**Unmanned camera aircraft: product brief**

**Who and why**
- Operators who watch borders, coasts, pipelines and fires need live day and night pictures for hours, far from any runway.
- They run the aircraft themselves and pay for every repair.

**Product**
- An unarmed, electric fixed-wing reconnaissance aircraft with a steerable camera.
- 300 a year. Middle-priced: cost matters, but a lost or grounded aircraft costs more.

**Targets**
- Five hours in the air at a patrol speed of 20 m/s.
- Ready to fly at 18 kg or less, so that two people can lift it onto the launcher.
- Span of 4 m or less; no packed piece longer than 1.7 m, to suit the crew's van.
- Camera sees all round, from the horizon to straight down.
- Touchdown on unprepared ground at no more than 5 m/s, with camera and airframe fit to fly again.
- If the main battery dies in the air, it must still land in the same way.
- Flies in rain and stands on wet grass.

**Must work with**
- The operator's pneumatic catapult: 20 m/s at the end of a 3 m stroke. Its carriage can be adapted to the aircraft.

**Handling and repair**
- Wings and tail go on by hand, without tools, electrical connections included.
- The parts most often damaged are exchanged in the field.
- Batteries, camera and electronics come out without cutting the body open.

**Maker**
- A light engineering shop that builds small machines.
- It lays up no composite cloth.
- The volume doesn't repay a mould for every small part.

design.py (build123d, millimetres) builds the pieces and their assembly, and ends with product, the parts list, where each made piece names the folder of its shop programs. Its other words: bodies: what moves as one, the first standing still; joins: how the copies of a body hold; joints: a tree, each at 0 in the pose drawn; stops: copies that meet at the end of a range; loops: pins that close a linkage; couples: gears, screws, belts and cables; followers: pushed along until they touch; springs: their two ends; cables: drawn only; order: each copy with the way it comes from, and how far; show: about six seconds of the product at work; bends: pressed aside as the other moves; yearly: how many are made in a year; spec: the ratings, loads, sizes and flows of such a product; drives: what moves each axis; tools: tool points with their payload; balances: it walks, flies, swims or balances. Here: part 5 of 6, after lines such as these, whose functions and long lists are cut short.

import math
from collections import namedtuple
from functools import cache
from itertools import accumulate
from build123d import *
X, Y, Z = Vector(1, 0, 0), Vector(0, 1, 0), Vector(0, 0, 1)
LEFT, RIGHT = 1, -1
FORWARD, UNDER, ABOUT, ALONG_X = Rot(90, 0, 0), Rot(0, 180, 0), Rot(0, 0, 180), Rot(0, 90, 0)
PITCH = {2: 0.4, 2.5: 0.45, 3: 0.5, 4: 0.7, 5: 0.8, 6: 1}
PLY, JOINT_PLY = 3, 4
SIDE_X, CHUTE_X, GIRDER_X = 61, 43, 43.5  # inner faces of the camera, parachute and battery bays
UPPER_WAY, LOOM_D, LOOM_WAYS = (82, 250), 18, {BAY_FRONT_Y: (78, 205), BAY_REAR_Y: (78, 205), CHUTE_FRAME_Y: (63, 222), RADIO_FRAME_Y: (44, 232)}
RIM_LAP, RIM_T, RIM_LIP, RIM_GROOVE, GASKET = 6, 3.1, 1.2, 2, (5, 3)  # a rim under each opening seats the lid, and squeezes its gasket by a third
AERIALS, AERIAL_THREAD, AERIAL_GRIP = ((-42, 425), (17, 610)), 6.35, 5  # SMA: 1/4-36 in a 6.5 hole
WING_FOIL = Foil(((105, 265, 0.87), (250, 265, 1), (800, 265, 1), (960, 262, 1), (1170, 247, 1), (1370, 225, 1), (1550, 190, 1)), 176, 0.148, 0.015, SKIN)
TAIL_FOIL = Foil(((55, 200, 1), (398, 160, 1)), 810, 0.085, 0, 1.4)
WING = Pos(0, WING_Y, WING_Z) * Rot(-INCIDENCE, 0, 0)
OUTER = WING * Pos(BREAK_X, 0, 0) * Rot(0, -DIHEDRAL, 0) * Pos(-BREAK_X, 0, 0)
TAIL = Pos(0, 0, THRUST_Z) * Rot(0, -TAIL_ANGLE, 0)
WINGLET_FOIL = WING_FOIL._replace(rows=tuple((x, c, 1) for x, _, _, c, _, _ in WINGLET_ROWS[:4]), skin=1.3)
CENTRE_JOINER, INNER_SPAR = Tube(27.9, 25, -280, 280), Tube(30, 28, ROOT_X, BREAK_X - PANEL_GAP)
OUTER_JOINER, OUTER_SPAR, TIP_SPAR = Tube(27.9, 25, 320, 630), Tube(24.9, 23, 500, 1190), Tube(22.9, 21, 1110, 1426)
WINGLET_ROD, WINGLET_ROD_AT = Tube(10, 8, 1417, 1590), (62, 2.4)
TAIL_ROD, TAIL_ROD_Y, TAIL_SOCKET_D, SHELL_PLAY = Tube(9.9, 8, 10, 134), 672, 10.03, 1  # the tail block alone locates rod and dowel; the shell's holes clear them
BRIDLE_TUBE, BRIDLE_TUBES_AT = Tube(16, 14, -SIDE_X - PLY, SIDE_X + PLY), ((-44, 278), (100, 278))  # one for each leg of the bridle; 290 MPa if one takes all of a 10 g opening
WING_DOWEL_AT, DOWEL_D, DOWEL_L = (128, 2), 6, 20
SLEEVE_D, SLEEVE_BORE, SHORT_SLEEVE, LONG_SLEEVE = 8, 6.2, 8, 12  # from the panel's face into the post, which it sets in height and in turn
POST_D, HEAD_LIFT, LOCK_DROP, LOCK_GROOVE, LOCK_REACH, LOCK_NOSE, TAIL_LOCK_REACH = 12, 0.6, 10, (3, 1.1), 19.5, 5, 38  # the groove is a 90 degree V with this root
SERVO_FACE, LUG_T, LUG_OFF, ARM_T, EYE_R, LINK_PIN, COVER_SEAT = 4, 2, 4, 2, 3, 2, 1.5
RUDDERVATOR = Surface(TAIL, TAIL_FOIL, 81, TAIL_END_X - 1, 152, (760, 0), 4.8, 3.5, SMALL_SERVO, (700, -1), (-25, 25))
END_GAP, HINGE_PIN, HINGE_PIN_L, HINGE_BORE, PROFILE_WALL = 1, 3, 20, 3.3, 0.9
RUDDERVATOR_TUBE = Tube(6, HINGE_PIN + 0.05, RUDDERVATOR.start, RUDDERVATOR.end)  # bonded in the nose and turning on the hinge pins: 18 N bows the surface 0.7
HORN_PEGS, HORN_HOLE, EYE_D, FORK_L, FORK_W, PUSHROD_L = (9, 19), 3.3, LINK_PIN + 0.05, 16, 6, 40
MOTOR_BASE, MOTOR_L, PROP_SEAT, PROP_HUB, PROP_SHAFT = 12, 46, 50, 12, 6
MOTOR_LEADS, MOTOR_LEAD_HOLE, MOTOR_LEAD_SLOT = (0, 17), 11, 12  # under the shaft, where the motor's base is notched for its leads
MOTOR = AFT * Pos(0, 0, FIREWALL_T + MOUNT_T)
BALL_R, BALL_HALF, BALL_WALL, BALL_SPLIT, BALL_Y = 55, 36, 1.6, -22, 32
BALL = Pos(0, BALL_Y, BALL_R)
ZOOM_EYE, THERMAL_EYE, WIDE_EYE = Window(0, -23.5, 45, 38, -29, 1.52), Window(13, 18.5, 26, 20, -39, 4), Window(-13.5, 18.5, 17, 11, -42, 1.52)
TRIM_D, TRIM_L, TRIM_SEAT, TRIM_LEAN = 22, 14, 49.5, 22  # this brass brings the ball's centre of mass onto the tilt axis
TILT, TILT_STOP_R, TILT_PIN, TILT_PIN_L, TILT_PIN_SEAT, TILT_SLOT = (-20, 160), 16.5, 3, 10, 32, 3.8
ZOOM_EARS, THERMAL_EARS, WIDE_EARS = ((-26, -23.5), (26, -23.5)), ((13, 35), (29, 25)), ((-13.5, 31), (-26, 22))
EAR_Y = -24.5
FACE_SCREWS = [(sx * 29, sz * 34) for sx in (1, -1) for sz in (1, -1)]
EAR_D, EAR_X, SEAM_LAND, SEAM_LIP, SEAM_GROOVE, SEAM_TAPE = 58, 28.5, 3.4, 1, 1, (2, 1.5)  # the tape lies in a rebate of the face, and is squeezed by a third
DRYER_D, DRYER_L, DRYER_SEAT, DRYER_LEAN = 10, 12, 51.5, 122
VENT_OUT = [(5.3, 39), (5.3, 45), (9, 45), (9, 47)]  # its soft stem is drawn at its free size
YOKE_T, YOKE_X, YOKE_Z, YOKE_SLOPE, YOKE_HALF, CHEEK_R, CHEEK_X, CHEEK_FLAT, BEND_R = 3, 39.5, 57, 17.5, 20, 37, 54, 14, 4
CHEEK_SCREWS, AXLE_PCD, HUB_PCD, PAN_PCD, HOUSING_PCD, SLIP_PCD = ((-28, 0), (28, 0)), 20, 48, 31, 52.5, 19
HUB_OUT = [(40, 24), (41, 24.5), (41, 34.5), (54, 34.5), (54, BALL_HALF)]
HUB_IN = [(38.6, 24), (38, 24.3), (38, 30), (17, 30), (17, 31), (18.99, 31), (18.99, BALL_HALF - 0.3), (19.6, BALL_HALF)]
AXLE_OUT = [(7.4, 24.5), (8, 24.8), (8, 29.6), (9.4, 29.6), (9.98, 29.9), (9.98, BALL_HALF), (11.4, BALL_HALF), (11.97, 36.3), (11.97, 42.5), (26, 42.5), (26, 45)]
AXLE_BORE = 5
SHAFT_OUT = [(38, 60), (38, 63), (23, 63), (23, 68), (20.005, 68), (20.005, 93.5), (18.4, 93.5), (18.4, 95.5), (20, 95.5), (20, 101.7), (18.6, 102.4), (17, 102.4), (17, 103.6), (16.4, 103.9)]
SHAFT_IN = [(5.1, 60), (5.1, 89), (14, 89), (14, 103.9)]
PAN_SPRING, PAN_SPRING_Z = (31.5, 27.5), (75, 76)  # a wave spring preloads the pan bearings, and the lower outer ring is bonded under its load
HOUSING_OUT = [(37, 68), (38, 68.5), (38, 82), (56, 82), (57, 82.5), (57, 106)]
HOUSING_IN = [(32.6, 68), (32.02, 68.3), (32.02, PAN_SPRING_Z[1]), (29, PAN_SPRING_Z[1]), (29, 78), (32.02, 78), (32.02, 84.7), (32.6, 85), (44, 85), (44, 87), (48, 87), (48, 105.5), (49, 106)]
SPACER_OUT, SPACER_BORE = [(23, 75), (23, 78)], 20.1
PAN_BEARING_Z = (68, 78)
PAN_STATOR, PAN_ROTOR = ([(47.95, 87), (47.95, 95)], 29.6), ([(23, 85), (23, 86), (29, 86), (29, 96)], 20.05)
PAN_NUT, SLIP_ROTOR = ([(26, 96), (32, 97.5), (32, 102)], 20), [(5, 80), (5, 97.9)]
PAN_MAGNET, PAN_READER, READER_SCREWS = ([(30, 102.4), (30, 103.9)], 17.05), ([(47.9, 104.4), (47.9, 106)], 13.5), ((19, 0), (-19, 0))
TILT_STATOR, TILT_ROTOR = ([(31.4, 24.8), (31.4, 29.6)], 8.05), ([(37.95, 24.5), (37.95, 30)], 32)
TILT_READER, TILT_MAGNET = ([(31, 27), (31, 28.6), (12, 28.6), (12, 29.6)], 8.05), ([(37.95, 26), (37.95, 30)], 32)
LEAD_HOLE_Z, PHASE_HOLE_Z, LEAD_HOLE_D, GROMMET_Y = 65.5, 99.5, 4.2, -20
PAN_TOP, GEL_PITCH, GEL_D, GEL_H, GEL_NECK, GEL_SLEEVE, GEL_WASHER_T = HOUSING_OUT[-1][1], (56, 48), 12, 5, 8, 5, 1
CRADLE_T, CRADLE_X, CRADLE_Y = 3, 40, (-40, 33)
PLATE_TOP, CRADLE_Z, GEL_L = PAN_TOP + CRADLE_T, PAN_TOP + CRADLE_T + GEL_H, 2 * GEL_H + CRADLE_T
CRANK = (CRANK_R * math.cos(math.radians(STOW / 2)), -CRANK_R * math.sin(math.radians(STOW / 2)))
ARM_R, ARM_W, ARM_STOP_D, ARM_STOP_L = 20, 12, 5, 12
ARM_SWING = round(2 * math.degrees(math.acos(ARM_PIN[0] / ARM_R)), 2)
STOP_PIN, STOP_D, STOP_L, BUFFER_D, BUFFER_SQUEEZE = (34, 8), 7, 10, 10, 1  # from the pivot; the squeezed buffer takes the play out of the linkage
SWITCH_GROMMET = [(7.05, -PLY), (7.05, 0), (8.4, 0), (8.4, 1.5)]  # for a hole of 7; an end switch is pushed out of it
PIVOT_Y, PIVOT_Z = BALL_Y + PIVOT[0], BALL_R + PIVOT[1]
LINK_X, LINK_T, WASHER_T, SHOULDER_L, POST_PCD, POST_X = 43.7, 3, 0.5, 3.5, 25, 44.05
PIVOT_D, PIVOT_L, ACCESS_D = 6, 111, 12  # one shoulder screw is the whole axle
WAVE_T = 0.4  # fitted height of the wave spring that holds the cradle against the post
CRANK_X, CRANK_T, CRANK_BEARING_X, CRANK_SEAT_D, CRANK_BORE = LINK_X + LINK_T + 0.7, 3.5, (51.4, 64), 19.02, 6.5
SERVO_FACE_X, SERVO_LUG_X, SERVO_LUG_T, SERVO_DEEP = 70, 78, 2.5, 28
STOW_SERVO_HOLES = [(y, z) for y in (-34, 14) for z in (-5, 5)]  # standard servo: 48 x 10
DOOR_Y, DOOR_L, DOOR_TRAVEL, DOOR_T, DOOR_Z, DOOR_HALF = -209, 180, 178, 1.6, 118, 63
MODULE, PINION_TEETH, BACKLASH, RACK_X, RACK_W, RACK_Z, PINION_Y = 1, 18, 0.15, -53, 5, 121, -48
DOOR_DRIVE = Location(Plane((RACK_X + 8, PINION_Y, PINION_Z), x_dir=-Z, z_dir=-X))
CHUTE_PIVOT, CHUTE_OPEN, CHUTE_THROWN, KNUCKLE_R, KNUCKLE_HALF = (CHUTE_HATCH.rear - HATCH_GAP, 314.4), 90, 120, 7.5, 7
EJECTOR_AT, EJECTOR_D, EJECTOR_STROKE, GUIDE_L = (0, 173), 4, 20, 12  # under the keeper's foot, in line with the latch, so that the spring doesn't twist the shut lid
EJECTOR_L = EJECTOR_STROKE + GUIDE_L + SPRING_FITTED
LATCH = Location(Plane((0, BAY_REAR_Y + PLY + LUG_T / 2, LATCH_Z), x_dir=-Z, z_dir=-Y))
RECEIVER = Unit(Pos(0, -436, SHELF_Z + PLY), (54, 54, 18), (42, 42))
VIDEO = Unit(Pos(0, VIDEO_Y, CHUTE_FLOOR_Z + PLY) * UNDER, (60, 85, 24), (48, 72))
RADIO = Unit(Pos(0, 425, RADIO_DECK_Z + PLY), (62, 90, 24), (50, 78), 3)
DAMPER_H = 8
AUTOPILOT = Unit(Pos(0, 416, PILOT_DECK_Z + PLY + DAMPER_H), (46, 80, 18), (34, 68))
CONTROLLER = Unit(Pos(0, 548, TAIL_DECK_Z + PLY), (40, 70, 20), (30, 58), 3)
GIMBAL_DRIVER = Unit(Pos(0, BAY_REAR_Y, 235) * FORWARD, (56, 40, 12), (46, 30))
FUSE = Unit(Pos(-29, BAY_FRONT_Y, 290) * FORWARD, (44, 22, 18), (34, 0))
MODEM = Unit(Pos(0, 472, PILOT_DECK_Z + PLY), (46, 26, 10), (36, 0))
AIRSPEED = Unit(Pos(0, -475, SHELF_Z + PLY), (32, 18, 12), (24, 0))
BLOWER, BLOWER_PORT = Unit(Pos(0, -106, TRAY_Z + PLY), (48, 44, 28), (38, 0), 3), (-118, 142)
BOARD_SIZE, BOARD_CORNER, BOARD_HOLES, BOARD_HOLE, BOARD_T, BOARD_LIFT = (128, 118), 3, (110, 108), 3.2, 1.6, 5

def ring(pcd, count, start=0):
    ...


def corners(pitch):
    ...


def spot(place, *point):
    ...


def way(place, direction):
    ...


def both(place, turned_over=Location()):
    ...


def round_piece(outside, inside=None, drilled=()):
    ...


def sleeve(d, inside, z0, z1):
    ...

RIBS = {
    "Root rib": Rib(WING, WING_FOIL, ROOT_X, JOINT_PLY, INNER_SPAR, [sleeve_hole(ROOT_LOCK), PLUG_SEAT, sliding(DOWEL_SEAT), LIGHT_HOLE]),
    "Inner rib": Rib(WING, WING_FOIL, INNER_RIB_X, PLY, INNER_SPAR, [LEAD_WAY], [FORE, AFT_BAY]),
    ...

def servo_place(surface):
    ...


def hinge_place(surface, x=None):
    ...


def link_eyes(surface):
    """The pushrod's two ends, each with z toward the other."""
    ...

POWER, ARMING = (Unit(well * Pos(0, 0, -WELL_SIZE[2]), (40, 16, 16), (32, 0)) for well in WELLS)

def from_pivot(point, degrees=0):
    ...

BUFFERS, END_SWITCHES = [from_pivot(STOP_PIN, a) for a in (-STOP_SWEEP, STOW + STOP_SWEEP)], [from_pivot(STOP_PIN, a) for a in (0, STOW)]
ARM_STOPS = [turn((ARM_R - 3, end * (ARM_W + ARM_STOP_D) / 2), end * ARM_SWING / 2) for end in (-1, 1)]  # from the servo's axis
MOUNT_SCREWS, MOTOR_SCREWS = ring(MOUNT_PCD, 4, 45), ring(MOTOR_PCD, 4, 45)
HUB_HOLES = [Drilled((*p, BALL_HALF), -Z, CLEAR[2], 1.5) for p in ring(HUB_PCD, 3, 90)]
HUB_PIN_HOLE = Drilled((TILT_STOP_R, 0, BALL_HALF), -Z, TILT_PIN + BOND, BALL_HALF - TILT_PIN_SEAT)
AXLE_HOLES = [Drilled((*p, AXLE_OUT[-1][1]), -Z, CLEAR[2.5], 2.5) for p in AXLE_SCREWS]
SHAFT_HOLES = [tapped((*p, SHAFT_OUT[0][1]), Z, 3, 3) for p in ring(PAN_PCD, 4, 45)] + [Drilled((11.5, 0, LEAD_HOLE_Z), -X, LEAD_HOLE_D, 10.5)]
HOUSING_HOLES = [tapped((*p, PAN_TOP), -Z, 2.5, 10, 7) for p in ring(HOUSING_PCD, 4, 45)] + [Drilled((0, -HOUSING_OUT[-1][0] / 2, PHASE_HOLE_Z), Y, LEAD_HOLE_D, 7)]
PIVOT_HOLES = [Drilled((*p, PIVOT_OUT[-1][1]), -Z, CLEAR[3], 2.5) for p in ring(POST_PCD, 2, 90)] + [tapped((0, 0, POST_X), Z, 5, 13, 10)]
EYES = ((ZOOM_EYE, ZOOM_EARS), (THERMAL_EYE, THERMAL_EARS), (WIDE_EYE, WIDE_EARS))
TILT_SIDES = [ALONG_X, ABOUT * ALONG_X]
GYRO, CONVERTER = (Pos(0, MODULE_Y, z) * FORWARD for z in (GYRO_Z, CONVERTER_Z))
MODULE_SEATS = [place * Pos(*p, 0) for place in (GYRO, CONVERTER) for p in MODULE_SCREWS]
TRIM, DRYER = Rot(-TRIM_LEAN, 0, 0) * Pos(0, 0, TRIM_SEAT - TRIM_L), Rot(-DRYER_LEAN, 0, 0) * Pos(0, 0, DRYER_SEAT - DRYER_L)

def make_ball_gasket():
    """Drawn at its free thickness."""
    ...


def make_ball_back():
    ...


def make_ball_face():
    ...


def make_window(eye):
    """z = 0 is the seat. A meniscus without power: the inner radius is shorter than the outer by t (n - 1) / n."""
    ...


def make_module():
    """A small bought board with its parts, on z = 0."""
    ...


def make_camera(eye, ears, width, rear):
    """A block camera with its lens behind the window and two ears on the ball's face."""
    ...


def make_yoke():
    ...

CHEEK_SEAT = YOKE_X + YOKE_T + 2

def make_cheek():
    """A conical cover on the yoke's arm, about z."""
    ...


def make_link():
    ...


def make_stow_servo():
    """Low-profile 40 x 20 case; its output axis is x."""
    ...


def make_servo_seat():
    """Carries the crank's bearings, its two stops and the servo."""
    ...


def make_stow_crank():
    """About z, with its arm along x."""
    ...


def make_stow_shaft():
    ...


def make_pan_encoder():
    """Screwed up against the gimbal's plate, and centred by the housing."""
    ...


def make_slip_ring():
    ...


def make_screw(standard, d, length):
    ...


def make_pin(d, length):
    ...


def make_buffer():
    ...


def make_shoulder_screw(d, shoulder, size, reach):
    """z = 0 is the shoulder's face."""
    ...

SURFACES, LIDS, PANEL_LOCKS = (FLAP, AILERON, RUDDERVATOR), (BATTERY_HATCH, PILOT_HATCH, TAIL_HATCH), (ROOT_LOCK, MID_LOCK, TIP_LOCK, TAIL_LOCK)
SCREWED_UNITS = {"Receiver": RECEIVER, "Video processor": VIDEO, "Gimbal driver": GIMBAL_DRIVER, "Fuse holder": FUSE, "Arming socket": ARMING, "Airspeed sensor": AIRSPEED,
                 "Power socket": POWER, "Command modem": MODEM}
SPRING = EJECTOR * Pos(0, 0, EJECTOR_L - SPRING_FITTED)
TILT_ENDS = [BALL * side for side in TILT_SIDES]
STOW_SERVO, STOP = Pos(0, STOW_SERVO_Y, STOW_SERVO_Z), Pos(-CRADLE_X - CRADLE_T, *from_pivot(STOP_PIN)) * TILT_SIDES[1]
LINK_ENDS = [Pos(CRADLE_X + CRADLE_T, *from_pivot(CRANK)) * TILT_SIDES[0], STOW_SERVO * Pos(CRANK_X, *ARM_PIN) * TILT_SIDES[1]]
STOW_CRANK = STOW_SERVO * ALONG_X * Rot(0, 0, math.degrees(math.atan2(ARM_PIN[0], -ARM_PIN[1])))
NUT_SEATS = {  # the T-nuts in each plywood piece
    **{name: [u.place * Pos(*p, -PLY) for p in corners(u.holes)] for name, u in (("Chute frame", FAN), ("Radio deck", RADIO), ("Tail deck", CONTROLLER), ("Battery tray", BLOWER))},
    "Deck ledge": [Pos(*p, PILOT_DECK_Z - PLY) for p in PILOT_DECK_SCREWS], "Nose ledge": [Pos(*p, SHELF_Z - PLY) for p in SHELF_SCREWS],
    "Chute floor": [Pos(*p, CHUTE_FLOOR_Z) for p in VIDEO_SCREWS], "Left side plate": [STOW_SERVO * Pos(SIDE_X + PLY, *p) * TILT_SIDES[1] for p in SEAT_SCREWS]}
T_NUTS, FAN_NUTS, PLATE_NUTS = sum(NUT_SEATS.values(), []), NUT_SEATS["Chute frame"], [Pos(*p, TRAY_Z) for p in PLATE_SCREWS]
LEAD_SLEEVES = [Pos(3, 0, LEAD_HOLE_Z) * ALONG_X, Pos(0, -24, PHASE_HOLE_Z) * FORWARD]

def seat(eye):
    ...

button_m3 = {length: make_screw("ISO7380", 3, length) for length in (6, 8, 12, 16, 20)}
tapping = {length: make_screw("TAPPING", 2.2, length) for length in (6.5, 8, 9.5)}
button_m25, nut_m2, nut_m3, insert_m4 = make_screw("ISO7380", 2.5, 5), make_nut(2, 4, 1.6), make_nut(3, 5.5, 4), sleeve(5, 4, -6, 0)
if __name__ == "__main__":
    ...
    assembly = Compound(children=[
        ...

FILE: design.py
        *[Pos(-SIDE_X, *p) * ALONG_X * make_buffer() for p in BUFFERS],  # Buffer
        *[Pos(-SIDE_X - PLY, *p) * TILT_SIDES[1] * button_m3[8] for p in BUFFERS],  # Buffer screw
        *[Pos(-SIDE_X - PLY, *p) * TILT_SIDES[1] * round_piece(SWITCH_GROMMET, 4.95) for p in END_SWITCHES],  # Switch grommet
        *[Pos(PLY - SIDE_X, *p) * TILT_SIDES[1] * make_pin(5, 14) for p in END_SWITCHES],  # End switch
        STOW_SERVO * make_servo_seat(),  # Servo seat-1
        *[STOW_SERVO * Pos(SIDE_X, *p) * TILT_SIDES[1] * make_pin(ARM_STOP_D, ARM_STOP_L) for p in ARM_STOPS],  # Crank stop
        *[STOW_SERVO * Pos(SERVO_LUG_X + SERVO_LUG_T, *p) * ALONG_X * make_screw("TAPPING", 2.9, 9.5) for p in STOW_SERVO_HOLES],  # Stow servo screw
        STOW_SERVO * make_stow_servo(),  # Stow servo-1
        STOW_CRANK * make_stow_shaft(),  # Stow servo shaft-1
        STOW_CRANK * make_stow_crank(),  # Stow crank-1
        *[STOW_CRANK * Pos(0, 0, x) * sleeve(12.9, 10, 0, 5) for x in CRANK_BEARING_X],  # Crank bearing inner
        *[STOW_CRANK * Pos(0, 0, x) * sleeve(19, 13.3, 0, 5) for x in CRANK_BEARING_X],  # Crank bearing outer
        Pos(LINK_X + LINK_T / 2, *from_pivot(CRANK)) * make_link(),  # Stow link-1

        LINK_ENDS[0] * sleeve(7, 3.2, 0, WASHER_T),  # Link washer-1
        *[p * Pos(0, 0, WASHER_T) * make_shoulder_screw(4, SHOULDER_L, 3, 8) for p in LINK_ENDS],  # Shoulder screw
        LINK_ENDS[0] * Pos(0, 0, -CRADLE_T) * UNDER * nut_m3,  # Link nut-1
        BALL * round_piece(HOUSING_OUT, HOUSING_IN, HOUSING_HOLES),  # Pan housing-1
        *[BALL * Pos(*p, PLATE_TOP) * make_screw("ISO4762", 2.5, 8) for p in ring(HOUSING_PCD, 4, 45)],  # Housing screw
        *[BALL * Pos(0, 0, z) * sleeve(32, 24.3, 0, 7) for z in PAN_BEARING_Z],  # Pan bearing outer
        *[BALL * Pos(0, 0, z) * sleeve(23.8, 20, 0, 7) for z in PAN_BEARING_Z],  # Pan bearing inner
        BALL * sleeve(*PAN_SPRING, *PAN_SPRING_Z),  # Pan wave spring-1
        BALL * round_piece(SPACER_OUT, SPACER_BORE),  # Bearing spacer-1
        BALL * round_piece(*PAN_STATOR),  # Pan stator-1
        BALL * round_piece(*PAN_ROTOR),  # Pan rotor-1
        BALL * round_piece(*PAN_NUT),  # Pan nut-1
        BALL * round_piece(*PAN_MAGNET),  # Pan encoder ring-1
        BALL * make_pan_encoder(),  # Pan encoder-1
        *[BALL * Pos(*p, PLATE_TOP) * make_screw("ISO4762", 2, 6) for p in READER_SCREWS],  # Encoder screw
        BALL * make_slip_ring(),  # Slip ring-1
        BALL * round_piece(SLIP_ROTOR),  # Slip ring rotor-1
        *[BALL * Pos(*p, PLATE_TOP + 2.4) * make_screw("ISO4762", 2, 5) for p in ring(SLIP_PCD, 3, 90)],  # Slip ring screw
        BALL * round_piece(SHAFT_OUT, SHAFT_IN, SHAFT_HOLES),  # Pan shaft-1
        *[BALL * p * sleeve(LEAD_HOLE_D - 0.1, 3.5, 0, 9) for p in LEAD_SLEEVES],  # Lead sleeve
        *[BALL * Pos(*p, YOKE_Z) * UNDER * button_m3[6] for p in ring(PAN_PCD, 4, 45)],  # Yoke screw
        BALL * make_yoke(),  # Yoke-1
        *[p * round_piece(AXLE_OUT, AXLE_BORE, AXLE_HOLES) for p in TILT_ENDS],  # Tilt axle
        *[p * Pos(*h.at) * button_m25 for p in TILT_ENDS for h in AXLE_HOLES],  # Axle screw
        TILT_ENDS[0] * sleeve(AXLE_BORE - 0.1, 4.1, AXLE_OUT[0][1], AXLE_OUT[-1][1]),  # Axle sleeve-1
        TILT_ENDS[1] * round_piece(VENT_OUT),  # Vent plug-1
        *[p * make_cheek() for p in TILT_ENDS],  # Cheek
        *[p * Pos(z, y, CHEEK_SEAT) * button_m25 for p in TILT_ENDS for y, z in CHEEK_SCREWS],  # Cheek screw
        *[p * Pos(0, 0, BALL_HALF - 5) * sleeve(12.9, 10, 0, 5) for p in TILT_ENDS],  # Tilt bearing inner
        *[p * Pos(0, 0, BALL_HALF - 5) * sleeve(19, 13.3, 0, 5) for p in TILT_ENDS],  # Tilt bearing outer
        *[p * round_piece(HUB_OUT, HUB_IN, [*HUB_HOLES, HUB_PIN_HOLE]) for p in TILT_ENDS],  # Tilt hub
        *[p * Pos(TILT_STOP_R, 0, TILT_PIN_SEAT) * make_pin(TILT_PIN, TILT_PIN_L) for p in TILT_ENDS],  # Tilt stop
        *[p * Pos(*h.at) * tapping[6.5] for p in TILT_ENDS for h in HUB_HOLES],  # Hub screw
        TILT_ENDS[0] * round_piece(*TILT_STATOR),  # Tilt stator-1
        TILT_ENDS[0] * round_piece(*TILT_ROTOR),  # Tilt rotor-1
        TILT_ENDS[1] * round_piece(*TILT_READER),  # Tilt encoder-1
        TILT_ENDS[1] * round_piece(*TILT_MAGNET),  # Tilt encoder ring-1
        BALL * make_ball_back(),  # Ball back-1
        BALL * TRIM * make_pin(TRIM_D, TRIM_L),  # Trim weight-1
        BALL * DRYER * make_pin(DRYER_D, DRYER_L),  # Desiccant-1
        BALL * make_ball_gasket(),  # Ball gasket-1
        BALL * GYRO * make_module(),  # Gyro-1
        BALL * CONVERTER * make_module(),  # Camera converter-1
        *[BALL * p * Pos(0, 0, BOARD_T) * tapping[6.5] for p in MODULE_SEATS],  # Module screw
        BALL * make_ball_face(),  # Ball face-1
        *[BALL * Pos(x, BALL_SPLIT - 2.5, z) * FORWARD * tapping[9.5] for x, z in FACE_SCREWS],  # Face screw
        seat(ZOOM_EYE) * make_window(ZOOM_EYE),  # Zoom window-1
        seat(THERMAL_EYE) * make_window(THERMAL_EYE),  # Thermal window-1
        seat(WIDE_EYE) * make_window(WIDE_EYE),  # Wide window-1
        BALL * make_camera(ZOOM_EYE, ZOOM_EARS, 36, 29),  # Zoom camera-1
        BALL * make_camera(THERMAL_EYE, THERMAL_EARS, 21, 4),  # Thermal camera-1
        BALL * make_camera(WIDE_EYE, WIDE_EARS, 15, -8),  # Wide camera-1
        *[BALL * Pos(x, EAR_Y + 1.5, z) * Rot(-90, 0, 0) * tapping[6.5] for _, ears in EYES for x, z in ears],  # Camera screw
    ])


# ================================================================ the product: names of copies
SIDES = {LEFT: "Left", RIGHT: "Right"}
INNER_RIBS, WING_RIBS, WINGLET_RIBS, TAIL_RIBS = ([name for name, rib in RIBS.items() if rib.frame is frame and rib.foil is foil] for frame, foil in (
    (WING, WING_FOIL), (OUTER, WING_FOIL), (OUTER, WINGLET_FOIL), (TAIL, TAIL_FOIL)))
FRAMES = ["Nose frame", "Nose doubler", "Bay front frame", "Bay rear frame", "Chute frame", "Radio frame", "Tail frame"]
LID_NAMES, LOCK_NAMES, EYE_NAMES = ("Battery", "Pilot", "Tail"), ("Root", "Mid", "Tip", "Tail"), ("Zoom", "Thermal", "Wide")
HATCHES, STRIPS = [f"{name} hatch" for name in (*LID_NAMES, "Parachute")], ["Nose strip", "Keel strip", "Belly strip"]
RIMS, GASKETS = ([f"{name} {part}" for name in HATCHES] for part in ("rim", "gasket"))
BAG_WELLS, BAG_COVERS = ([f"{end} bag {part}" for end in ("Fore", "Aft")] for part in ("well", "cover"))
COLLARS = ("inner lamp collar", "outer lamp collar")
LID_FRAMES, WELL_UNITS = ("Bay front frame", "Radio frame", "Tail frame"), {LEFT: "Power", RIGHT: "Arming"}


def copies(name, count, first=1):
    return [f"{name}-{first + k}" for k in range(count)]


def firsts(*names):
    return [f"{name}-1" for name in names]


def own(name, side, each=1):
    """One side's copies of a piece that both sides have."""
    return copies(name, each, 1 if side == LEFT else each + 1)


def one(name, side):
    return own(name, side)[0]


def sided(name, side):
    return f"{SIDES[side]} {name}-1"


def on(side, place):
    return both(place)[side == RIGHT]


def xyz(v):
    return [round(c, 3) for c in Vector(v)]


Control = namedtuple("Control", "name side surface blade horn case arm screws frame cover web rod clevises nuts pins hinge_pins tubes")


def control(side, k):
    """The copies that make up one control surface and its drive."""
    word, (size, nth, each) = ("flap", "aileron", "ruddervator")[k], (("Wing", 0, 2), ("Wing", 1, 2), ("Tail", 0, 1))[k]

    def pair(name, count, at):
        return own(name, side, 2 * count)[2 * at:2 * at + 2]

    return Control(f"{SIDES[side].lower()} {word}", side, SURFACES[k], sided(word, side) if k else one("Flap", side),
                   *(own(f"{size} {name}", side, each)[nth] for name in ("horn", "servo", "servo arm")), pair(f"{size} servo screw", each, nth),
                   sided(f"{word} servo frame", side), sided(f"{word} servo cover", side), one(f"{word.capitalize()} web", side),
                   own("Pushrod", side, 3)[k], pair("Clevis", 3, k), pair("Clevis nut", 3, k), pair("Clevis pin", 3, k), pair("Hinge pin", 3, k),
                   own("Ruddervator tube", side) if SURFACES[k] == RUDDERVATOR else [])


CONTROLS = {side: [control(side, k) for k in range(3)] for side in SIDES}
ALL_CONTROLS = CONTROLS[LEFT] + CONTROLS[RIGHT]
SCREW_COUNTS = [len(corners(u.holes)) for u in SCREWED_UNITS.values()]
UNIT_SCREWS = {name: copies("Unit screw", count, last - count + 1) for name, count, last in zip(SCREWED_UNITS, SCREW_COUNTS, accumulate(SCREW_COUNTS))}
NUT_COUNTS = [len(seats) for seats in NUT_SEATS.values()]
NUTS_IN, SCREWS_IN = ({name: copies(piece, count, last - count + 1 - skipped) for name, count, last in zip(NUT_SEATS, NUT_COUNTS, accumulate(NUT_COUNTS))}
                      for piece, skipped in (("T-nut", 0), ("Deck screw", len(FAN_NUTS))))

# ================================================================ pieces
GREY, DARK, BLACK, BARE, PLYWOOD = "#d9dbdc paint", "#3a3b3d paint", "black plastic", "aluminium", "plywood"


def made(material, finish, *names, **more):
    return {name: {"folder": name.lower().replace(" ", "_"), "material": material, "finish": finish, **more} for name in names}


def left_and_right(*names):
    return [f"{word} {name}" for word in SIDES.values() for name in names]


def standard(size, *names, **more):
    return {name: {"bought": size, **more} for name in names}


def bought(name, what, grams, finish=BLACK, **more):
    return {name: {"bought": what, "grams": grams, "finish": finish, **more}}


def thread(d, start, end, male=False, pitch=None):
    return {"male": male, "d": d, "pitch": pitch or PITCH[d], "from": xyz(start), "to": xyz(end)}


def boxed(name, what, grams, unit, finish=BLACK):
    return bought(name, what, grams, finish, threads=[thread(3, (*p, 0), (*p, 7)) for p in corners(unit.holes) if not unit.foot])


def carbon(name, tube):
    grams = round(math.pi / 4 * (tube.d ** 2 - tube.bore ** 2) * (tube.end - tube.start) * 1.55e-3)
    return bought(name, f"roll-wrapped carbon tube {tube.d} x {tube.bore} x {tube.end - tube.start:.0f}", grams, "#202124 plastic", material="carbon fibre")


def two_part(what, *parts, finish=BLACK):
    return {name: {"bought": what, "grams": grams, "finish": finish} for name, grams in parts}


SMA = 0.706  # 1/4-36
MOTOR_NAME, STOW_NAME = "brushless outrunner motor 46 x 46, 220 rpm/V, 12S (50.4 V) 1400 W, with Hall sensor", "low-profile digital servo 40 x 20, 270 degrees, 8 V 2.5 A, 3.5 N m, steel gearbox, 25T spline"
WING_SERVO_NAME, SMALL_SERVO_NAME = "digital wing servo 10 mm, 8 V 1.1 A, 1 N m, metal gearbox and arm", "digital wing servo 8 mm, 8 V 0.7 A, 0.66 N m, metal gearbox and arm"
PIECES = {
    **made("bakelite", GREY, *left_and_right("shell", *(f"{panel} {face} skin" for panel in ("inner", "outer", "winglet", "tail") for face in ("upper", "lower")))),
    **made("bakelite", GREY, *HATCHES),
    **made("plywood", PLYWOOD, *FRAMES, *RIBS, *left_and_right("side plate"), "Stub rib", "Flap web", "Aileron web", "Ruddervator web",
           "Battery tray", "Nose ledge", "Video tray", "Battery girder", "Battery stop", "Receiver shelf", "Chute floor", "Radio deck", "Pilot deck", "Deck ledge", "Tail deck", "Chute wall", "Chute ramp"),
    **made("ASA", GREY, "Flap", *left_and_right("aileron", "ruddervator")),
    **made("PA12", GREY, *left_and_right("flap servo cover", "aileron servo cover", "ruddervator servo cover", *COLLARS), *BAG_COVERS,
           "Tail tip", "Air inlet", "Air outlet", "Probe fairing", "Belly door", "Wing horn", "Tail horn", "Plug well"),
    **made("PA12", "white plastic", *left_and_right("flap servo frame", "aileron servo frame", "ruddervator servo frame"), *(f"{name} hatch block" for name in LID_NAMES),
           "Lug block", "Tail block", "Door rail", "Gearmotor holder", "Servo seat", "Hatch hinge", "Keeper", "Ejector guide", "Tongue", "Air duct", "Plug carrier", *RIMS, *STRIPS, *BAG_WELLS),
    **made("PA12", DARK, "Ball back", "Ball face", "Cheek"),
    **made("foam", "black rubber", "Wing root seal", "Tail root seal", "Battery pad", "Stop pad"),
    **made("aluminium 6061-T6", BARE, "Stow link", "Stow crank", "Gimbal plate", "Catapult lug", "Hook plate", "Pivot sleeve", "Tilt hub", "Tilt axle", "Bearing spacer", "Pan shaft"),
    **made("aluminium 6061-T6", GREY, "Firewall"),
    **made("aluminium 6061-T6", BARE, "Pivot post", threads=[thread(5, (0, 0, POST_X), (0, 0, POST_X + PIVOT_HOLES[-1].thread))]),
    **made("aluminium 6061-T6", "black anodised aluminium", *(f"{name} lock post" for name in LOCK_NAMES), "Motor mount", "Pan housing"),
    **made("aluminium 5052-H32", BARE, "Yoke", "Cradle"),
    **made("stainless steel 303", "stainless steel", "Wing lock dowel", "Tail lock dowel"),
    **made("stainless steel 304", "stainless steel", "Catapult hook", "Hatch spring"),
    **made("brass C360", "brass", "Pinion", "Trim weight"),
    **made("FR4", "green", "Power board"),
    **standard("ISO7380 M3x6", "Damper screw", "Yoke screw"), **standard("ISO7380 M3x8", "Unit screw", "Deck screw", "Buffer screw"),
    **standard("ISO7380 M3x12", "Plate screw"), **standard("ISO7380 M3x16", "Board screw", "Fan screw"), **standard("ISO10511 M3", "Plate nut", "Board nut", "Link nut", "Ejector nut"),
    **standard("ISO4762 M4x20", "Stop screw"), **standard("ISO7089 M3", "Link washer"), **standard("ISO7380 M3x20", "Gel screw"),
    **standard("ISO7380 M2.5x5", "Axle screw", "Cheek screw", finish="blackened steel"), **standard("ISO4762 M2.5x8", "Housing screw"),
    **standard("ISO4762 M2x5", "Slip ring screw"), **standard("ISO4762 M2x6", "Encoder screw"), **standard("ISO4762 M3x8", "Mount screw"), **standard("ISO4762 M4x12", "Lug screw"),
    **standard("ISO10642 M4x12", "Hook screw"), **standard("ISO10642 M4x8", "Motor screw", "Tray screw"), **standard("ISO10511 M4", "Hook nut", "Stop nut"),
    **standard("ISO7040 M6", "Propeller nut"), **standard("ISO7089 M6", "Propeller washer"), **standard("ISO4026 M2x4", "Pinion set screw"),
    **standard("ISO4762 M2x8", "Latch screw"), **standard("ISO4032 M2", "Latch nut", "Clevis nut"), **standard("TAPPING 2.2x8", "Tail servo screw"),
    **standard("TAPPING 2.2x6.5", "Hub screw", "Camera screw", "Module screw", "Connector screw"), **standard("TAPPING 2.9x9.5", "Holder screw", "Stow servo screw"),
    **standard("TAPPING 2.2x9.5", "Wing servo screw"), **standard("TAPPING 2.2x9.5", "Face screw", finish="blackened steel"),
    **standard("INSERT M4x6", "Lug insert", "Hatch insert"), **standard(f"ROD M2x{PUSHROD_L}", "Pushrod"),
    **bought("Clevis pin", f"knurled pin {LINK_PIN} x {FORK_W}", 0.15, "steel", material="steel"), **standard(f"ISO2338 {HINGE_PIN}x{HINGE_PIN_L}", "Hinge pin"),
    **standard(f"ISO2338 {ARM_STOP_D}x{ARM_STOP_L}", "Crank stop"), **standard(f"ISO2338 {TILT_PIN}x{TILT_PIN_L}", "Tilt stop"), **standard(f"ISO2338 {DOWEL_D}x{DOWEL_L}", "Incidence pin"),
    **standard("BEARING 6804", "Pan bearing outer", "Pan bearing inner"), **standard("BEARING 6800", "Tilt bearing outer", "Tilt bearing inner"),  # both with rubber seals (2RS)
    **standard("BEARING 6800", "Crank bearing outer", "Crank bearing inner"), **carbon("Bridle tube", BRIDLE_TUBE),
    **bought("Gel bush", f"silicone gel bush {GEL_D} x {GEL_H} with neck {GEL_NECK}, 3 N/mm", 0.6, "#7fb2d9 rubber", material="silicone"),
    **bought("Gel sleeve", f"aluminium spacer {GEL_SLEEVE} x 3.2 x {GEL_L}", 0.4, BARE, material="aluminium"),
    **bought("Gel washer", f"steel washer 3.2 x {GEL_D} x {GEL_WASHER_T}", 0.8, "zinc steel", material="steel"),
    **bought("Wave spring", f"wave spring washer 6.2 x 11, free height 1, 20 N at {WAVE_T}", 0.1, "stainless steel", material="steel"),
    **bought("Ball gasket", f"closed-cell EPDM foam tape {SEAM_TAPE[0]} x {SEAM_TAPE[1]}, self-adhesive", 0.2, "black rubber", material="foam"),
    **bought("Vent plug", f"push-in EPDM plug with a membrane vent, for a hole of {AXLE_BORE}, IP67", 0.3, "black rubber", material="rubber"), **bought("Desiccant", f"silica gel capsule {DRYER_D} x {DRYER_L}", 1, "white plastic"),
    **carbon("Centre joiner", CENTRE_JOINER), **carbon("Inner spar", INNER_SPAR), **carbon("Outer joiner", OUTER_JOINER), **carbon("Outer spar", OUTER_SPAR),
    **carbon("Tip spar", TIP_SPAR), **carbon("Winglet rod", WINGLET_ROD), **carbon("Tail rod", TAIL_ROD), **carbon("Ruddervator tube", RUDDERVATOR_TUBE),
    **bought("Short lock sleeve", f"brass spacer {SLEEVE_D} x {SLEEVE_BORE} x {SHORT_SLEEVE}", 1.4, "brass", material="brass"),
    **bought("Long lock sleeve", f"brass spacer {SLEEVE_D} x {SLEEVE_BORE} x {LONG_SLEEVE}", 2, "brass", material="brass"),
    **bought("Lock screw", "dome-head thumb screw M4 x 9 with cone point and locking patch", 2, threads=[thread(4, (0, 0, HEAD_LIFT), (0, 0, -7), True)]),
    **bought("Wing screw", "wing screw M4 x 10 with locking patch", 3, threads=[thread(4, (0, 0, 0), (0, 0, -10), True)]),
    **bought("Shoulder screw", f"shoulder screw 4 x {SHOULDER_L}, M3 x 8", 1.7, "blackened steel", material="steel", threads=[thread(3, (0, 0, 0), (0, 0, -8), True)]),
    **bought("Pivot screw", f"shoulder screw {PIVOT_D} x {PIVOT_L}, M5 x 8", 28, "blackened steel", material="steel", threads=[thread(5, (0, 0, 0), (0, 0, -8), True)]),
    **bought("Ejector pin", f"shoulder screw {EJECTOR_D} x {EJECTOR_L}, M3 x 8", 6, "stainless steel", material="steel", threads=[thread(3, (0, 0, 0), (0, 0, -8), True)]),
    **bought("Stop sleeve", f"steel spacer {STOP_D} x 4.3 x {STOP_L}", 1.9, "zinc steel", material="steel"),
    **bought("T-nut", "pronged T-nut M3", 0.7, "zinc steel", material="steel", threads=[thread(3, (0, 0, -0.8), (0, 0, PLY - 0.2))]),
    **bought("Tray nut", "pronged T-nut M4", 1.2, "zinc steel", material="steel", threads=[thread(4, (0, 0, -0.8), (0, 0, PLY - 0.2))]),
    **bought("Clevis", "clevis M2", 0.8, "#b9bcbf plastic", threads=[thread(2, (0, 0, 8), (0, 0, FORK_L))]),
    **bought("Pivot bush", "flanged plain bearing 6 x 8 x 4", 0.2, "#d8d2a8 plastic"), **bought("Board spacer", "nylon spacer 6 x 3.2 x 5", 0.1, "white plastic"),
    **bought("Lead sleeve", "PVC cable sleeve 4.1 x 3.5 x 9", 0.1, "white plastic"), **bought("Axle sleeve", "PVC cable sleeve 4.9 x 4.1 x 20.5", 0.2, "white plastic"),
    **bought("Grommet", "rubber grommet for a 6 hole", 0.1, "black rubber"), **bought("Firewall grommet", f"rubber sleeve grommet for a hole of {MOTOR_LEAD_HOLE}", 0.5, "black rubber"),
    **bought("Blanking plug", f"rubber blanking plug for a hole of {ACCESS_D}", 0.5, "#d9dbdc rubber", material="rubber"),
    **{name: {"bought": f"soft EPDM foam tape {GASKET[0]} x {GASKET[1]}, 4 kPa, self-adhesive", "grams": grams, "finish": "black rubber", "material": "foam"} for name, grams in zip(GASKETS, (1.3, 0.5, 0.4, 0.8))},
    **bought("Loom grommet", f"rubber grommet for seven leads in a hole of {LOOM_D}", 1, "black rubber"), **bought("Bridle tape", "self-adhesive tear-off tape 20 wide", 0.7, "#d9dbdc plastic"),
    **bought("Pan wave spring", f"wave spring washer {PAN_SPRING[1]} x {PAN_SPRING[0]}, free height 2, 25 N at {PAN_SPRING_Z[1] - PAN_SPRING_Z[0]}", 0.5, "stainless steel", material="steel"),
    **bought("Pan nut", "bearing locknut KM4, M20 x 1", 19, "steel", material="steel", threads=[thread(20, (0, 0, 96), (0, 0, 102), pitch=1)]),
    **bought("Damper", "rubber bobbin mount 8 x 8, M3", 1.5, "black rubber", threads=[thread(3, (0, 0, 0), (0, 0, 4)), thread(3, (0, 0, DAMPER_H), (0, 0, DAMPER_H + 5), True)]),
    **bought("Buffer", "rubber buffer 10 x 12, M3", 1.5, "black rubber", threads=[thread(3, (0, 0, 0), (0, 0, 6))]),
    **bought("Motor stator", MOTOR_NAME, 190, DARK, threads=[thread(4, (*p, 0), (*p, 7)) for p in MOTOR_SCREWS]),
    **bought("Motor rotor", MOTOR_NAME, 130, DARK, threads=[thread(PROP_SHAFT, (0, 0, PROP_SEAT + PROP_HUB), (0, 0, PROP_SEAT + PROP_HUB + 10), True)]),
    **bought("Propeller", "carbon pusher propeller 14 x 10", 38, "#26272a plastic"),
    **two_part(WING_SERVO_NAME, ("Wing servo", 25), ("Wing servo arm", 2), finish="#b9bcbf plastic"),
    **two_part(SMALL_SERVO_NAME, ("Tail servo", 11), ("Tail servo arm", 1), ("Latch servo", 11), ("Latch arm", 1)),
    **bought("Stow servo", STOW_NAME, 60), **bought("Stow servo shaft", STOW_NAME, 3, "steel"),
    **two_part("N20 gear motor 12 V 0.3 A, 100:1, 0.12 N m, with encoder", ("Door gearmotor", 11), ("Door gearmotor shaft", 1), finish="steel"),
    **two_part("frameless gimbal motor 48 x 20, 12 V 1 A, 0.15 N m", ("Pan stator", 48), ("Pan rotor", 24), finish="copper"),
    **two_part("frameless gimbal motor 38 x 9, 12 V 0.8 A, 0.08 N m", ("Tilt stator", 22), ("Tilt rotor", 12), finish="copper"),
    **two_part("capsule slip ring 12.5, 18 ways of 2 A", ("Slip ring", 9), ("Slip ring rotor", 2)),
    **bought("Pan encoder", "absolute magnetic ring encoder 48, 5 V", 5, "green plastic", threads=[thread(2, (*p, PAN_TOP), (*p, PAN_TOP - 4)) for p in READER_SCREWS]),
    **bought("Pan encoder ring", "magnet ring 30 x 17", 4),
    **bought("Tilt encoder", "absolute magnetic ring encoder 31, 5 V", 3, "green plastic"), **bought("Tilt encoder ring", "magnet ring 38 x 32", 5),
    **bought("Switch grommet", "rubber sleeve grommet 5 x 7 for a 3 mm plate", 0.1, "black rubber"),
    **bought("End switch", "inductive proximity switch 5 mm, 12 V, working down to 6 V, senses steel at 2 mm", 3, "stainless steel"),
    **bought("Zoom camera", "block camera 10x zoom, 12 V 3 W", 110), **bought("Thermal camera", "thermal camera core 640 x 512, 5 V 1 W", 28),
    **bought("Wide camera", "wide-angle camera, 5 V 1 W", 9), **bought("Gyro", "gimbal inertial module, three rate gyros and accelerometers, 5 V", 3, "green plastic"),
    **bought("Camera converter", "camera interface module with step-down converter, 12 V to 5 V 1 A", 4, "green plastic"),
    **bought("Zoom window", "coated glass dome window 38, without power", 6.5, "#8d9094 glass", material="glass"), **bought("Wide window", "coated glass dome window 11, without power", 0.6, "#b4b7ba glass", material="glass"),
    **bought("Thermal window", "germanium dome window 20, without power", 4, "#5c5f63 glass", material="glass"),
    **bought("Battery", "lithium-ion pack 6S6P 21700, 21.6 V 34 Ah, with protection, thermistor, XT90 socket and handle", 2700, "#2f5f9e plastic"),
    **bought("Battery strap", "hook-and-loop strap 25 wide", 12, "black fabric", material="fabric"),
    **bought("Backup battery", "lithium pack 2S, 7.4 V 0.8 Ah, with protection and thermistor", 42, "#2f5f9e plastic"),
    **bought("Parachute", "annular parachute 6 m2 in its bag, with spring pilot chute and two-leg aramid bridle", 560, "#e2611c fabric", material="fabric"),
    **bought("Airbag", "landing airbag 9 l of coated nylon, with vents for 22 kPa, non-return valve and hose, packed", 35, "#e2611c fabric", material="fabric"),
    **boxed("Blower", "brushless blower with driver, enable input and two ports, 8 V 1.5 A, 3 kPa, 7 m3/h", 40, BLOWER),
    **boxed("Autopilot", "flight controller board in its case, with inertial unit, barometer and compass, 5 V 3 W", 70, AUTOPILOT),
    **boxed("Receiver", "interference-resistant satellite receiver with antenna, 5 V 2 W", 75, RECEIVER, "white plastic"),
    **boxed("Video processor", "video processor, 12 V 8 W", 110, VIDEO, BARE), **boxed("Radio", "mesh radio 2 x 2, 12 V 14 W", 140, RADIO, BARE),
    **boxed("Command modem", "command and telemetry modem, 5 V 3.5 W", 15, MODEM), **bought("Fan", "fan 40 x 10, 12 V 1.2 W, 14 m3/h", 16),
    **boxed("Motor controller", "brushless speed controller 63 V 60 A (14S) with input capacitors, current and power limits, brake, propeller parking and current sensor", 85, CONTROLLER, BARE),
    **boxed("Gimbal driver", "two-axis gimbal controller with door output, 12 V 3 A, working down to 6 V", 25, GIMBAL_DRIVER),
    **boxed("Fuse holder", "twin fuse holder with fuses 58 V 40 A and 10 A", 25, FUSE), **boxed("Airspeed sensor", "differential pressure sensor, 5 V", 8, AIRSPEED),
    **boxed("Arming socket", "anti-spark panel socket 60 A", 12, ARMING, "yellow plastic"), **bought("Arming plug", "anti-spark shorting plug 60 A", 12, "red plastic"),
    **boxed("Power socket", "two-circuit panel socket 15 A", 10, POWER), **bought("Power plug", "two-circuit shorting plug 15 A", 8),
    **bought("Panel socket", "D-subminiature socket 11W1, 10 ways of 5 A and one coaxial", 9, "zinc steel"),
    **bought("Panel plug", "D-subminiature plug 11W1, 10 ways of 5 A and one coaxial", 8, "zinc steel"),
    **bought("Tail socket", "keyed round socket 8 mm, 3 ways of 3 A", 2), **bought("Tail plug", "keyed round plug 8 mm, 3 ways of 3 A", 2),
    **bought("Aerial socket", "SMA bulkhead socket 50 ohm", 3, "brass", threads=[thread(AERIAL_THREAD, (0, 0, 0), (0, 0, 5.5), True, SMA)]),
    **bought("Stub aerial", "stub aerial with SMA plug", 11, threads=[thread(AERIAL_THREAD, (0, 0, 0), (0, 0, 6), pitch=SMA)]),
    **bought("Whip aerial", "whip aerial with SMA plug", 16, threads=[thread(AERIAL_THREAD, (0, 0, 0), (0, 0, 6), pitch=SMA)]),
    **bought("Inner lamp", "LED lamp 15 mm, 8 V 0.5 W", 5, DARK), **bought("Outer lamp", "LED lamp 18 mm, 8 V 0.5 W", 7, DARK),
    **bought("Beacon", "LED beacon 30 mm with push-in rubber stem, 12 V 1 W", 7, "#c9cbcd plastic"), **bought("Air-data probe", "flush pitot port", 2, DARK)}

# ================================================================ what moves, and what drives it
DOOR_RATIO = math.pi * MODULE * PINION_TEETH / 360
STOWED, UNLATCHED = {"stow servo": ARM_SWING}, {"parachute latch": 90}

BODIES = {
    "airframe": firsts("Left shell"),
    "propeller": firsts("Motor rotor", "Propeller", "Propeller washer", "Propeller nut"),
    "cradle": [*firsts("Cradle", "Gimbal plate", "Grommet", "Stop sleeve", "Stop screw", "Stop nut", "Link washer", "Shoulder screw", "Link nut", "Pan housing", "Pan wave spring", "Pan stator", "Pan encoder", "Slip ring"), *copies("Pivot bush", 2),
               "Lead sleeve-2", *copies("Housing screw", 4), *copies("Pan bearing outer", 2), *copies("Slip ring screw", 3), *copies("Encoder screw", 2),
               *copies("Gel bush", 8), *copies("Gel sleeve", 4), *copies("Gel washer", 4), *copies("Gel screw", 4)],
    "yoke": [*firsts("Yoke", "Pan shaft", "Bearing spacer", "Pan rotor", "Pan nut", "Pan encoder ring", "Slip ring rotor", "Tilt stator", "Tilt encoder", "Lead sleeve", "Axle sleeve", "Vent plug"),
             *copies("Pan bearing inner", 2), *copies("Yoke screw", 4), *copies("Tilt axle", 2), *copies("Axle screw", 6), *copies("Cheek", 2),
             *copies("Cheek screw", 4), *copies("Tilt bearing inner", 2)],
    "ball": [*firsts("Ball back", "Ball face", "Ball gasket", "Desiccant", "Tilt rotor", "Tilt encoder ring", "Trim weight", "Gyro", "Camera converter", *(f"{eye} {part}" for eye in EYE_NAMES for part in ("window", "camera"))),
             *copies("Tilt hub", 2), *copies("Tilt bearing outer", 2), *copies("Hub screw", 6), *copies("Face screw", 4), *copies("Camera screw", 6), *copies("Module screw", 4), *copies("Tilt stop", 2)],
    "stow crank": [*firsts("Stow servo shaft", "Stow crank"), "Shoulder screw-2", *copies("Crank bearing inner", 2)],
    "stow link": firsts("Stow link"),
    "door": firsts("Belly door"),
    "pinion": firsts("Pinion", "Door gearmotor shaft", "Pinion set screw"),
    "latch": firsts("Latch arm"),
    "hatch": firsts("Parachute hatch", "Hatch hinge", "Keeper"),
    "ejector": firsts("Ejector pin", "Ejector nut"),
    **{c.name: [c.blade, c.horn, *c.tubes] for c in ALL_CONTROLS},
    **{f"{c.name} arm": [c.arm] for c in ALL_CONTROLS},
    **{f"{c.name} rod": [c.rod, *c.clevises, *c.nuts, *c.pins] for c in ALL_CONTROLS}}


def hinge(name, base, moves, at, axis, span=None, **more):
    return {"name": name, "type": "hinge", "on": base, "moves": moves, "at": xyz(at), "axis": xyz(axis), **({"range": list(span)} if span else {}), **more}


def control_joints(c):
    s, axis = c.surface, way(on(c.side, c.surface.frame), X)
    return [hinge(c.name, "airframe", c.name, on(c.side, hinge_place(s)).position, axis, s.travel),
            hinge(f"{c.name} servo", "airframe", f"{c.name} arm", on(c.side, servo_place(s)).position, axis),
            hinge(f"{c.name} pushrod", f"{c.name} arm", f"{c.name} rod", on(c.side, link_eyes(s)[0]).position, axis)]


JOINTS = [
    hinge("propeller", "airframe", "propeller", MOTOR.position, Y),
    *(joint for c in ALL_CONTROLS for joint in control_joints(c)),
    hinge("camera retraction", "airframe", "cradle", (0, PIVOT_Y, PIVOT_Z), X),  # the link swings it through STOW
    hinge("stow servo", "airframe", "stow crank", spot(STOW_SERVO, CRANK_BEARING_X[1], 0, 0), X, (0, ARM_SWING)),
    hinge("stow link", "stow crank", "stow link", LINK_ENDS[1].position, X),
    hinge("camera pan", "cradle", "yoke", spot(BALL, 0, 0, PAN_BEARING_Z[1]), Z),
    hinge("camera tilt", "yoke", "ball", BALL.position, X, TILT),
    hinge("door drive", "airframe", "pinion", DOOR_DRIVE.position, X, (0, round(DOOR_TRAVEL / DOOR_RATIO)), after=STOWED),
    {"name": "belly door", "type": "slide", "on": "airframe", "moves": "door", "at": [0, DOOR_Y + DOOR_L / 2, DOOR_Z], "axis": xyz(Y), "range": [0, DOOR_TRAVEL], "after": STOWED},
    hinge("parachute latch", "airframe", "latch", LATCH.position, Z, (0, 90)),
    # Unlatched and lifted by the ejector, the lid is swung up by the air until its open hook lets go; it leaves with the pilot chute.
    {"name": "parachute hatch", "type": "turn-slide", "on": "airframe", "moves": "hatch", "at": [0, *CHUTE_PIVOT], "axis": xyz(Z), "about": xyz(-X), "comes_out": True,
     "range": {"turn": [0, CHUTE_OPEN], "slide": [0, CHUTE_THROWN]}, "after": {**UNLATCHED, "parachute hatch.turn": CHUTE_OPEN}, "holds_by": "load"},
    {"name": "hatch ejector", "type": "slide", "on": "airframe", "moves": "ejector", "at": xyz(SPRING.position), "axis": xyz(Z), "range": [0, EJECTOR_STROKE]}]
LOOPS = [{"between": ["stow link", "cradle"], "at": xyz(LINK_ENDS[0].position), "axis": xyz(X)},
         *({"between": [f"{c.name} rod", c.name], "at": xyz(on(c.side, link_eyes(c.surface)[1]).position), "axis": xyz(way(on(c.side, c.surface.frame), X))} for c in ALL_CONTROLS)]
STOPS = [*({"joint": "stow servo", "at": at, "between": ["Stow crank-1", dowel]} for at, dowel in zip((0, ARM_SWING), copies("Crank stop", 2))),
         *({"joint": "camera tilt", "at": at, "between": ["Tilt stop-1", "Yoke-1"]} for at in TILT),
         *({"joint": "belly door", "at": at, "between": ["Belly door-1", "Door rail-1"]} for at in (0, DOOR_TRAVEL)),
         {"joint": "hatch ejector", "at": EJECTOR_STROKE, "between": ["Ejector nut-1", "Ejector guide-1"]}]


def drive(joint, by, rated, peak, speed):
    return {"joint": joint, "by": by, "rated": rated, "peak": peak, "speed": speed}


# The motor gives 0.043 N m an amp, 1.5 N m at 35 A; the propeller takes 1.3 N m at 8700 rpm and pushes with 48 N at rest.
# The controller is set to 35 A in the phases and 1400 W, so that charged packs give 28 A and no more. The stow linkage gears its servo up by 1.3 or more.
DRIVES = [drive("propeller", firsts("Motor stator", "Motor rotor"), 1.1, 1.5, 52000),
          *(drive(c.name, [c.case, c.arm], *((0.3, 0.66) if c.surface == RUDDERVATOR else (0.5, 1)), 400) for c in ALL_CONTROLS),
          drive("stow servo", firsts("Stow servo", "Stow servo shaft"), 1.5, 3.5, 100),
          drive("camera pan", firsts("Pan stator", "Pan rotor"), 0.08, 0.15, 120), drive("camera tilt", firsts("Tilt stator", "Tilt rotor"), 0.04, 0.08, 120),
          drive("door drive", firsts("Door gearmotor", "Door gearmotor shaft"), 0.04, 0.12, 900),
          drive("parachute latch", firsts("Latch servo", "Latch arm"), 0.3, 0.66, 400)]


# ================================================================ joins
def joined(how, piece, *others):
    return [[piece, other, how] for other in others]


def glued(piece, *others):
    return joined("glue", piece, *others)


def skins(panel, side):
    return [sided(f"{panel} {face} skin", side) for face in ("upper", "lower")]


def side_joins(side):
    """The bonds of one side's wing and tail panels and of their seats in the shell."""
    def n(*names):
        return [one(name, side) for name in names]

    shell, inner, outer, tip, tail = sided("shell", side), *(skins(panel, side) for panel in ("inner", "outer", "winglet", "tail"))
    carriers, dowels, pins = (own(name, side, each) for name, each in (("Plug carrier", 4), ("Wing lock dowel", 3), ("Incidence pin", 2)))
    (flap, aileron, rudder), short, long = CONTROLS[side], own("Short lock sleeve", side, 2), own("Long lock sleeve", side, 2)
    bonds = [glued(shell, *firsts(*FRAMES, *RIMS, *STRIPS, *BAG_WELLS, "Battery tray", "Bridle tape", "Tail block", "Firewall", "Air inlet", "Air outlet", "Probe fairing"),
                   *n("Stub rib", "Wing root seal", "Tail root seal", "Plug well", "Tail socket")),
             *(glued(bush, *n(f"{name} lock post", rib)) for bush, name, rib in zip((short[0], *long, short[1]), LOCK_NAMES, ("Root rib", "Outer root rib", "Winglet root rib", "Tail root rib"))),
             glued(rudder.blade, *rudder.tubes),
             glued(*n("Stub rib"), *firsts("Centre joiner", "Bay front frame"), carriers[0], dowels[0], pins[0]),
             glued(sided("side plate", side), *firsts("Bay front frame", "Bay rear frame", "Centre joiner"), *n("Door rail"), *copies("Bridle tube", 2)),
             glued(*n("Chute wall"), *firsts("Bay rear frame", "Chute frame", "Chute floor", "Chute ramp")),
             glued(*n("Battery girder"), *firsts("Nose frame", "Bay front frame", "Battery tray", "Battery stop")), joined("press", "Bay front frame-1", *n("Loom grommet")),
             glued(*n("Lug block"), "Chute frame-1"), joined("press", *n("Lug block", "Lug insert")), glued("Tail block-1", *n("Tail lock dowel")),
             glued(inner[0], inner[1]), *(glued(skin, *n(*INNER_RIBS, "Root lock post")) for skin in inner), glued(*n("Inner spar", *INNER_RIBS)),
             glued(*n("Root rib"), carriers[2]), glued(*n("Inner end rib"), carriers[1], dowels[1], pins[1]),
             glued(outer[0], outer[1], flap.frame, aileron.frame), *(glued(skin, *n(*WING_RIBS, "Mid lock post", "Inner lamp", "Outer lamp"), flap.web, aileron.web) for skin in outer),
             *(glued(sided(collar, side), *outer) for collar in COLLARS),
             glued(*n("Outer spar", "Outer joiner", "Tip spar")), *(glued(*n(name, *(r for r in RIBS if RIBS[r].tube == tube))) for name, tube in (
                 ("Outer joiner", OUTER_JOINER), ("Outer spar", OUTER_SPAR), ("Tip spar", TIP_SPAR))),
             glued(*n("Outer root rib"), carriers[3]), glued(*n("Winglet rod", "Spar end rib", "Tip rib")), glued(*n("Tip rib"), dowels[2]),
             glued(*tip), *(glued(skin, *n(*WINGLET_RIBS, "Tip lock post")) for skin in tip),
             glued(tail[0], tail[1], rudder.frame), *(glued(skin, *n(*TAIL_RIBS, "Tail lock post", "Tail tip"), rudder.web) for skin in tail),
             glued(*n("Tail rod", *TAIL_RIBS[:3])), glued(*n("Tail root rib", "Tail plug"))]
    for c, ends in zip(CONTROLS[side], (("Flap inner rib", "Flap outer rib"), ("Aileron inner rib", "Tip rib"), ("Tail hinge rib", "Tail tip"))):
        bonds += [glued(c.blade, c.horn), *map(glued, n(*ends), c.hinge_pins), *(joined("press", *pair) for pair in zip(c.clevises, c.pins))]
    return sum(bonds, [])


# The ring of each gimbal bearing that slides into its seat is held by retaining compound.
# The tilt hubs are bedded in silicone, and the leads potted with it in the left tilt axle, so that the ball breathes through its vent alone.
JOINS = sum([
    *map(side_joins, SIDES), glued(*firsts("Right shell", "Aerial socket")), glued(*firsts("Left shell", "Right shell"), "Aerial socket-2"),
    glued("Right outer upper skin-1", "Aerial socket-3"), glued(*firsts("Probe fairing", "Air-data probe")),
    glued(*firsts("Battery tray", "Nose frame", "Bay front frame"), *copies("Door rail", 2), "Battery pad-2", "Fore bag well-1"), joined("press", "Battery tray-1", *copies("Tray nut", 4)),
    glued("Hook plate-1", "Battery pad-1"), glued("Battery pad-2", "Battery pad-3"), glued(*firsts("Nose frame", "Nose doubler", "Nose ledge", "Stop pad")),
    *(glued(f"{well}-1", bag) + joined("snap", *firsts(well, cover)) for well, cover, bag in zip(BAG_WELLS, BAG_COVERS, copies("Airbag", 2))),  # each bag by a patch on its top
    glued(*firsts("Nose strip", "Battery hatch rim")), glued(*firsts("Air duct", "Chute frame", "Air inlet")), glued(*firsts("Ejector guide", "Bay rear frame")), joined("snap", "Right shell-1", *copies("Blanking plug", 2)),
    *(joined("press", piece, *copies("Beacon", 2)) for piece in firsts("Left shell", "Right shell", "Belly strip")),
    *(glued(*firsts(rim, gasket, frame)) for rim, gasket, frame in zip(RIMS, GASKETS, (*LID_FRAMES, "Chute frame"))),
    glued(*firsts("Chute floor", "Bay rear frame", "Chute frame")), glued(*firsts("Radio deck", "Chute frame", "Radio frame")),
    glued(*firsts("Deck ledge", "Radio frame")), glued(*firsts("Tail deck", "Radio frame", "Tail frame")),
    glued(*firsts("Battery tray", "Backup battery")),  # on hook-and-loop tape, so that it comes out
    *(joined("press", f"{name}-1", *nuts) for name, nuts in NUTS_IN.items()),
    glued("Servo seat-1", *copies("Crank stop", 2), *copies("Crank bearing outer", 2)), glued("Stow crank-1", *copies("Crank bearing inner", 2)), joined("press", *firsts("Firewall", "Firewall grommet")),
    *(glued(f"{name} hatch-1", f"Tongue-{k}") + glued(f"{name} hatch block-1", f"{frame}-1") + joined("press", f"{name} hatch block-1", f"Hatch insert-{k}")
      for k, (name, frame) in enumerate(zip(LID_NAMES, LID_FRAMES), 1)),
    glued(*firsts("Parachute hatch", "Hatch hinge", "Keeper")), joined("rests", *firsts("Parachute", "Video tray")),
    *(joined("tie", f"Battery strap-{k}", f"Battery-{k}", *copies("Battery girder", 2)) for k in (1, 2)),
    *(joined("press", *firsts(f"{name} socket", f"{name} plug")) for name in WELL_UNITS.values()),  # held by their sprung contacts
    glued(*firsts("Gearmotor holder", "Door gearmotor")), joined("press", "Right side plate-1", *copies("Switch grommet", 2)),
    *(joined("press", f"Switch grommet-{k}", f"End switch-{k}") for k in (1, 2)),
    joined("press", *firsts("Stow servo shaft", "Stow crank")),  # pushed on by its spline
    joined("press", *firsts("Gimbal plate", "Grommet")), joined("press", "Tilt axle-2", "Vent plug-1"),
    joined("press", "Cradle-1", *copies("Gel bush", 8), *copies("Pivot bush", 2)), glued(*firsts("Pan housing", "Pan stator"), *copies("Pan bearing outer", 2)),
    glued(*firsts("Pan shaft", "Pan rotor", "Slip ring rotor", "Lead sleeve", "Pan encoder ring")), glued("Pan housing-1", "Lead sleeve-2"), glued(*firsts("Ball back", "Trim weight", "Desiccant")),
    *(joined("press", f"Tilt hub-{k}", f"Tilt bearing outer-{k}") + glued(f"Tilt hub-{k}", f"Tilt stop-{k}") + glued(f"Tilt axle-{k}", f"Tilt bearing inner-{k}") for k in (1, 2)),
    glued(*firsts("Tilt hub", "Tilt rotor")), glued(*firsts("Tilt axle", "Tilt stator", "Axle sleeve")), glued("Tilt hub-2", "Tilt encoder ring-1"), glued("Tilt axle-2", "Tilt encoder-1"),
    glued(*firsts("Ball face", "Ball gasket", *(f"{eye} window" for eye in EYE_NAMES)))], [])
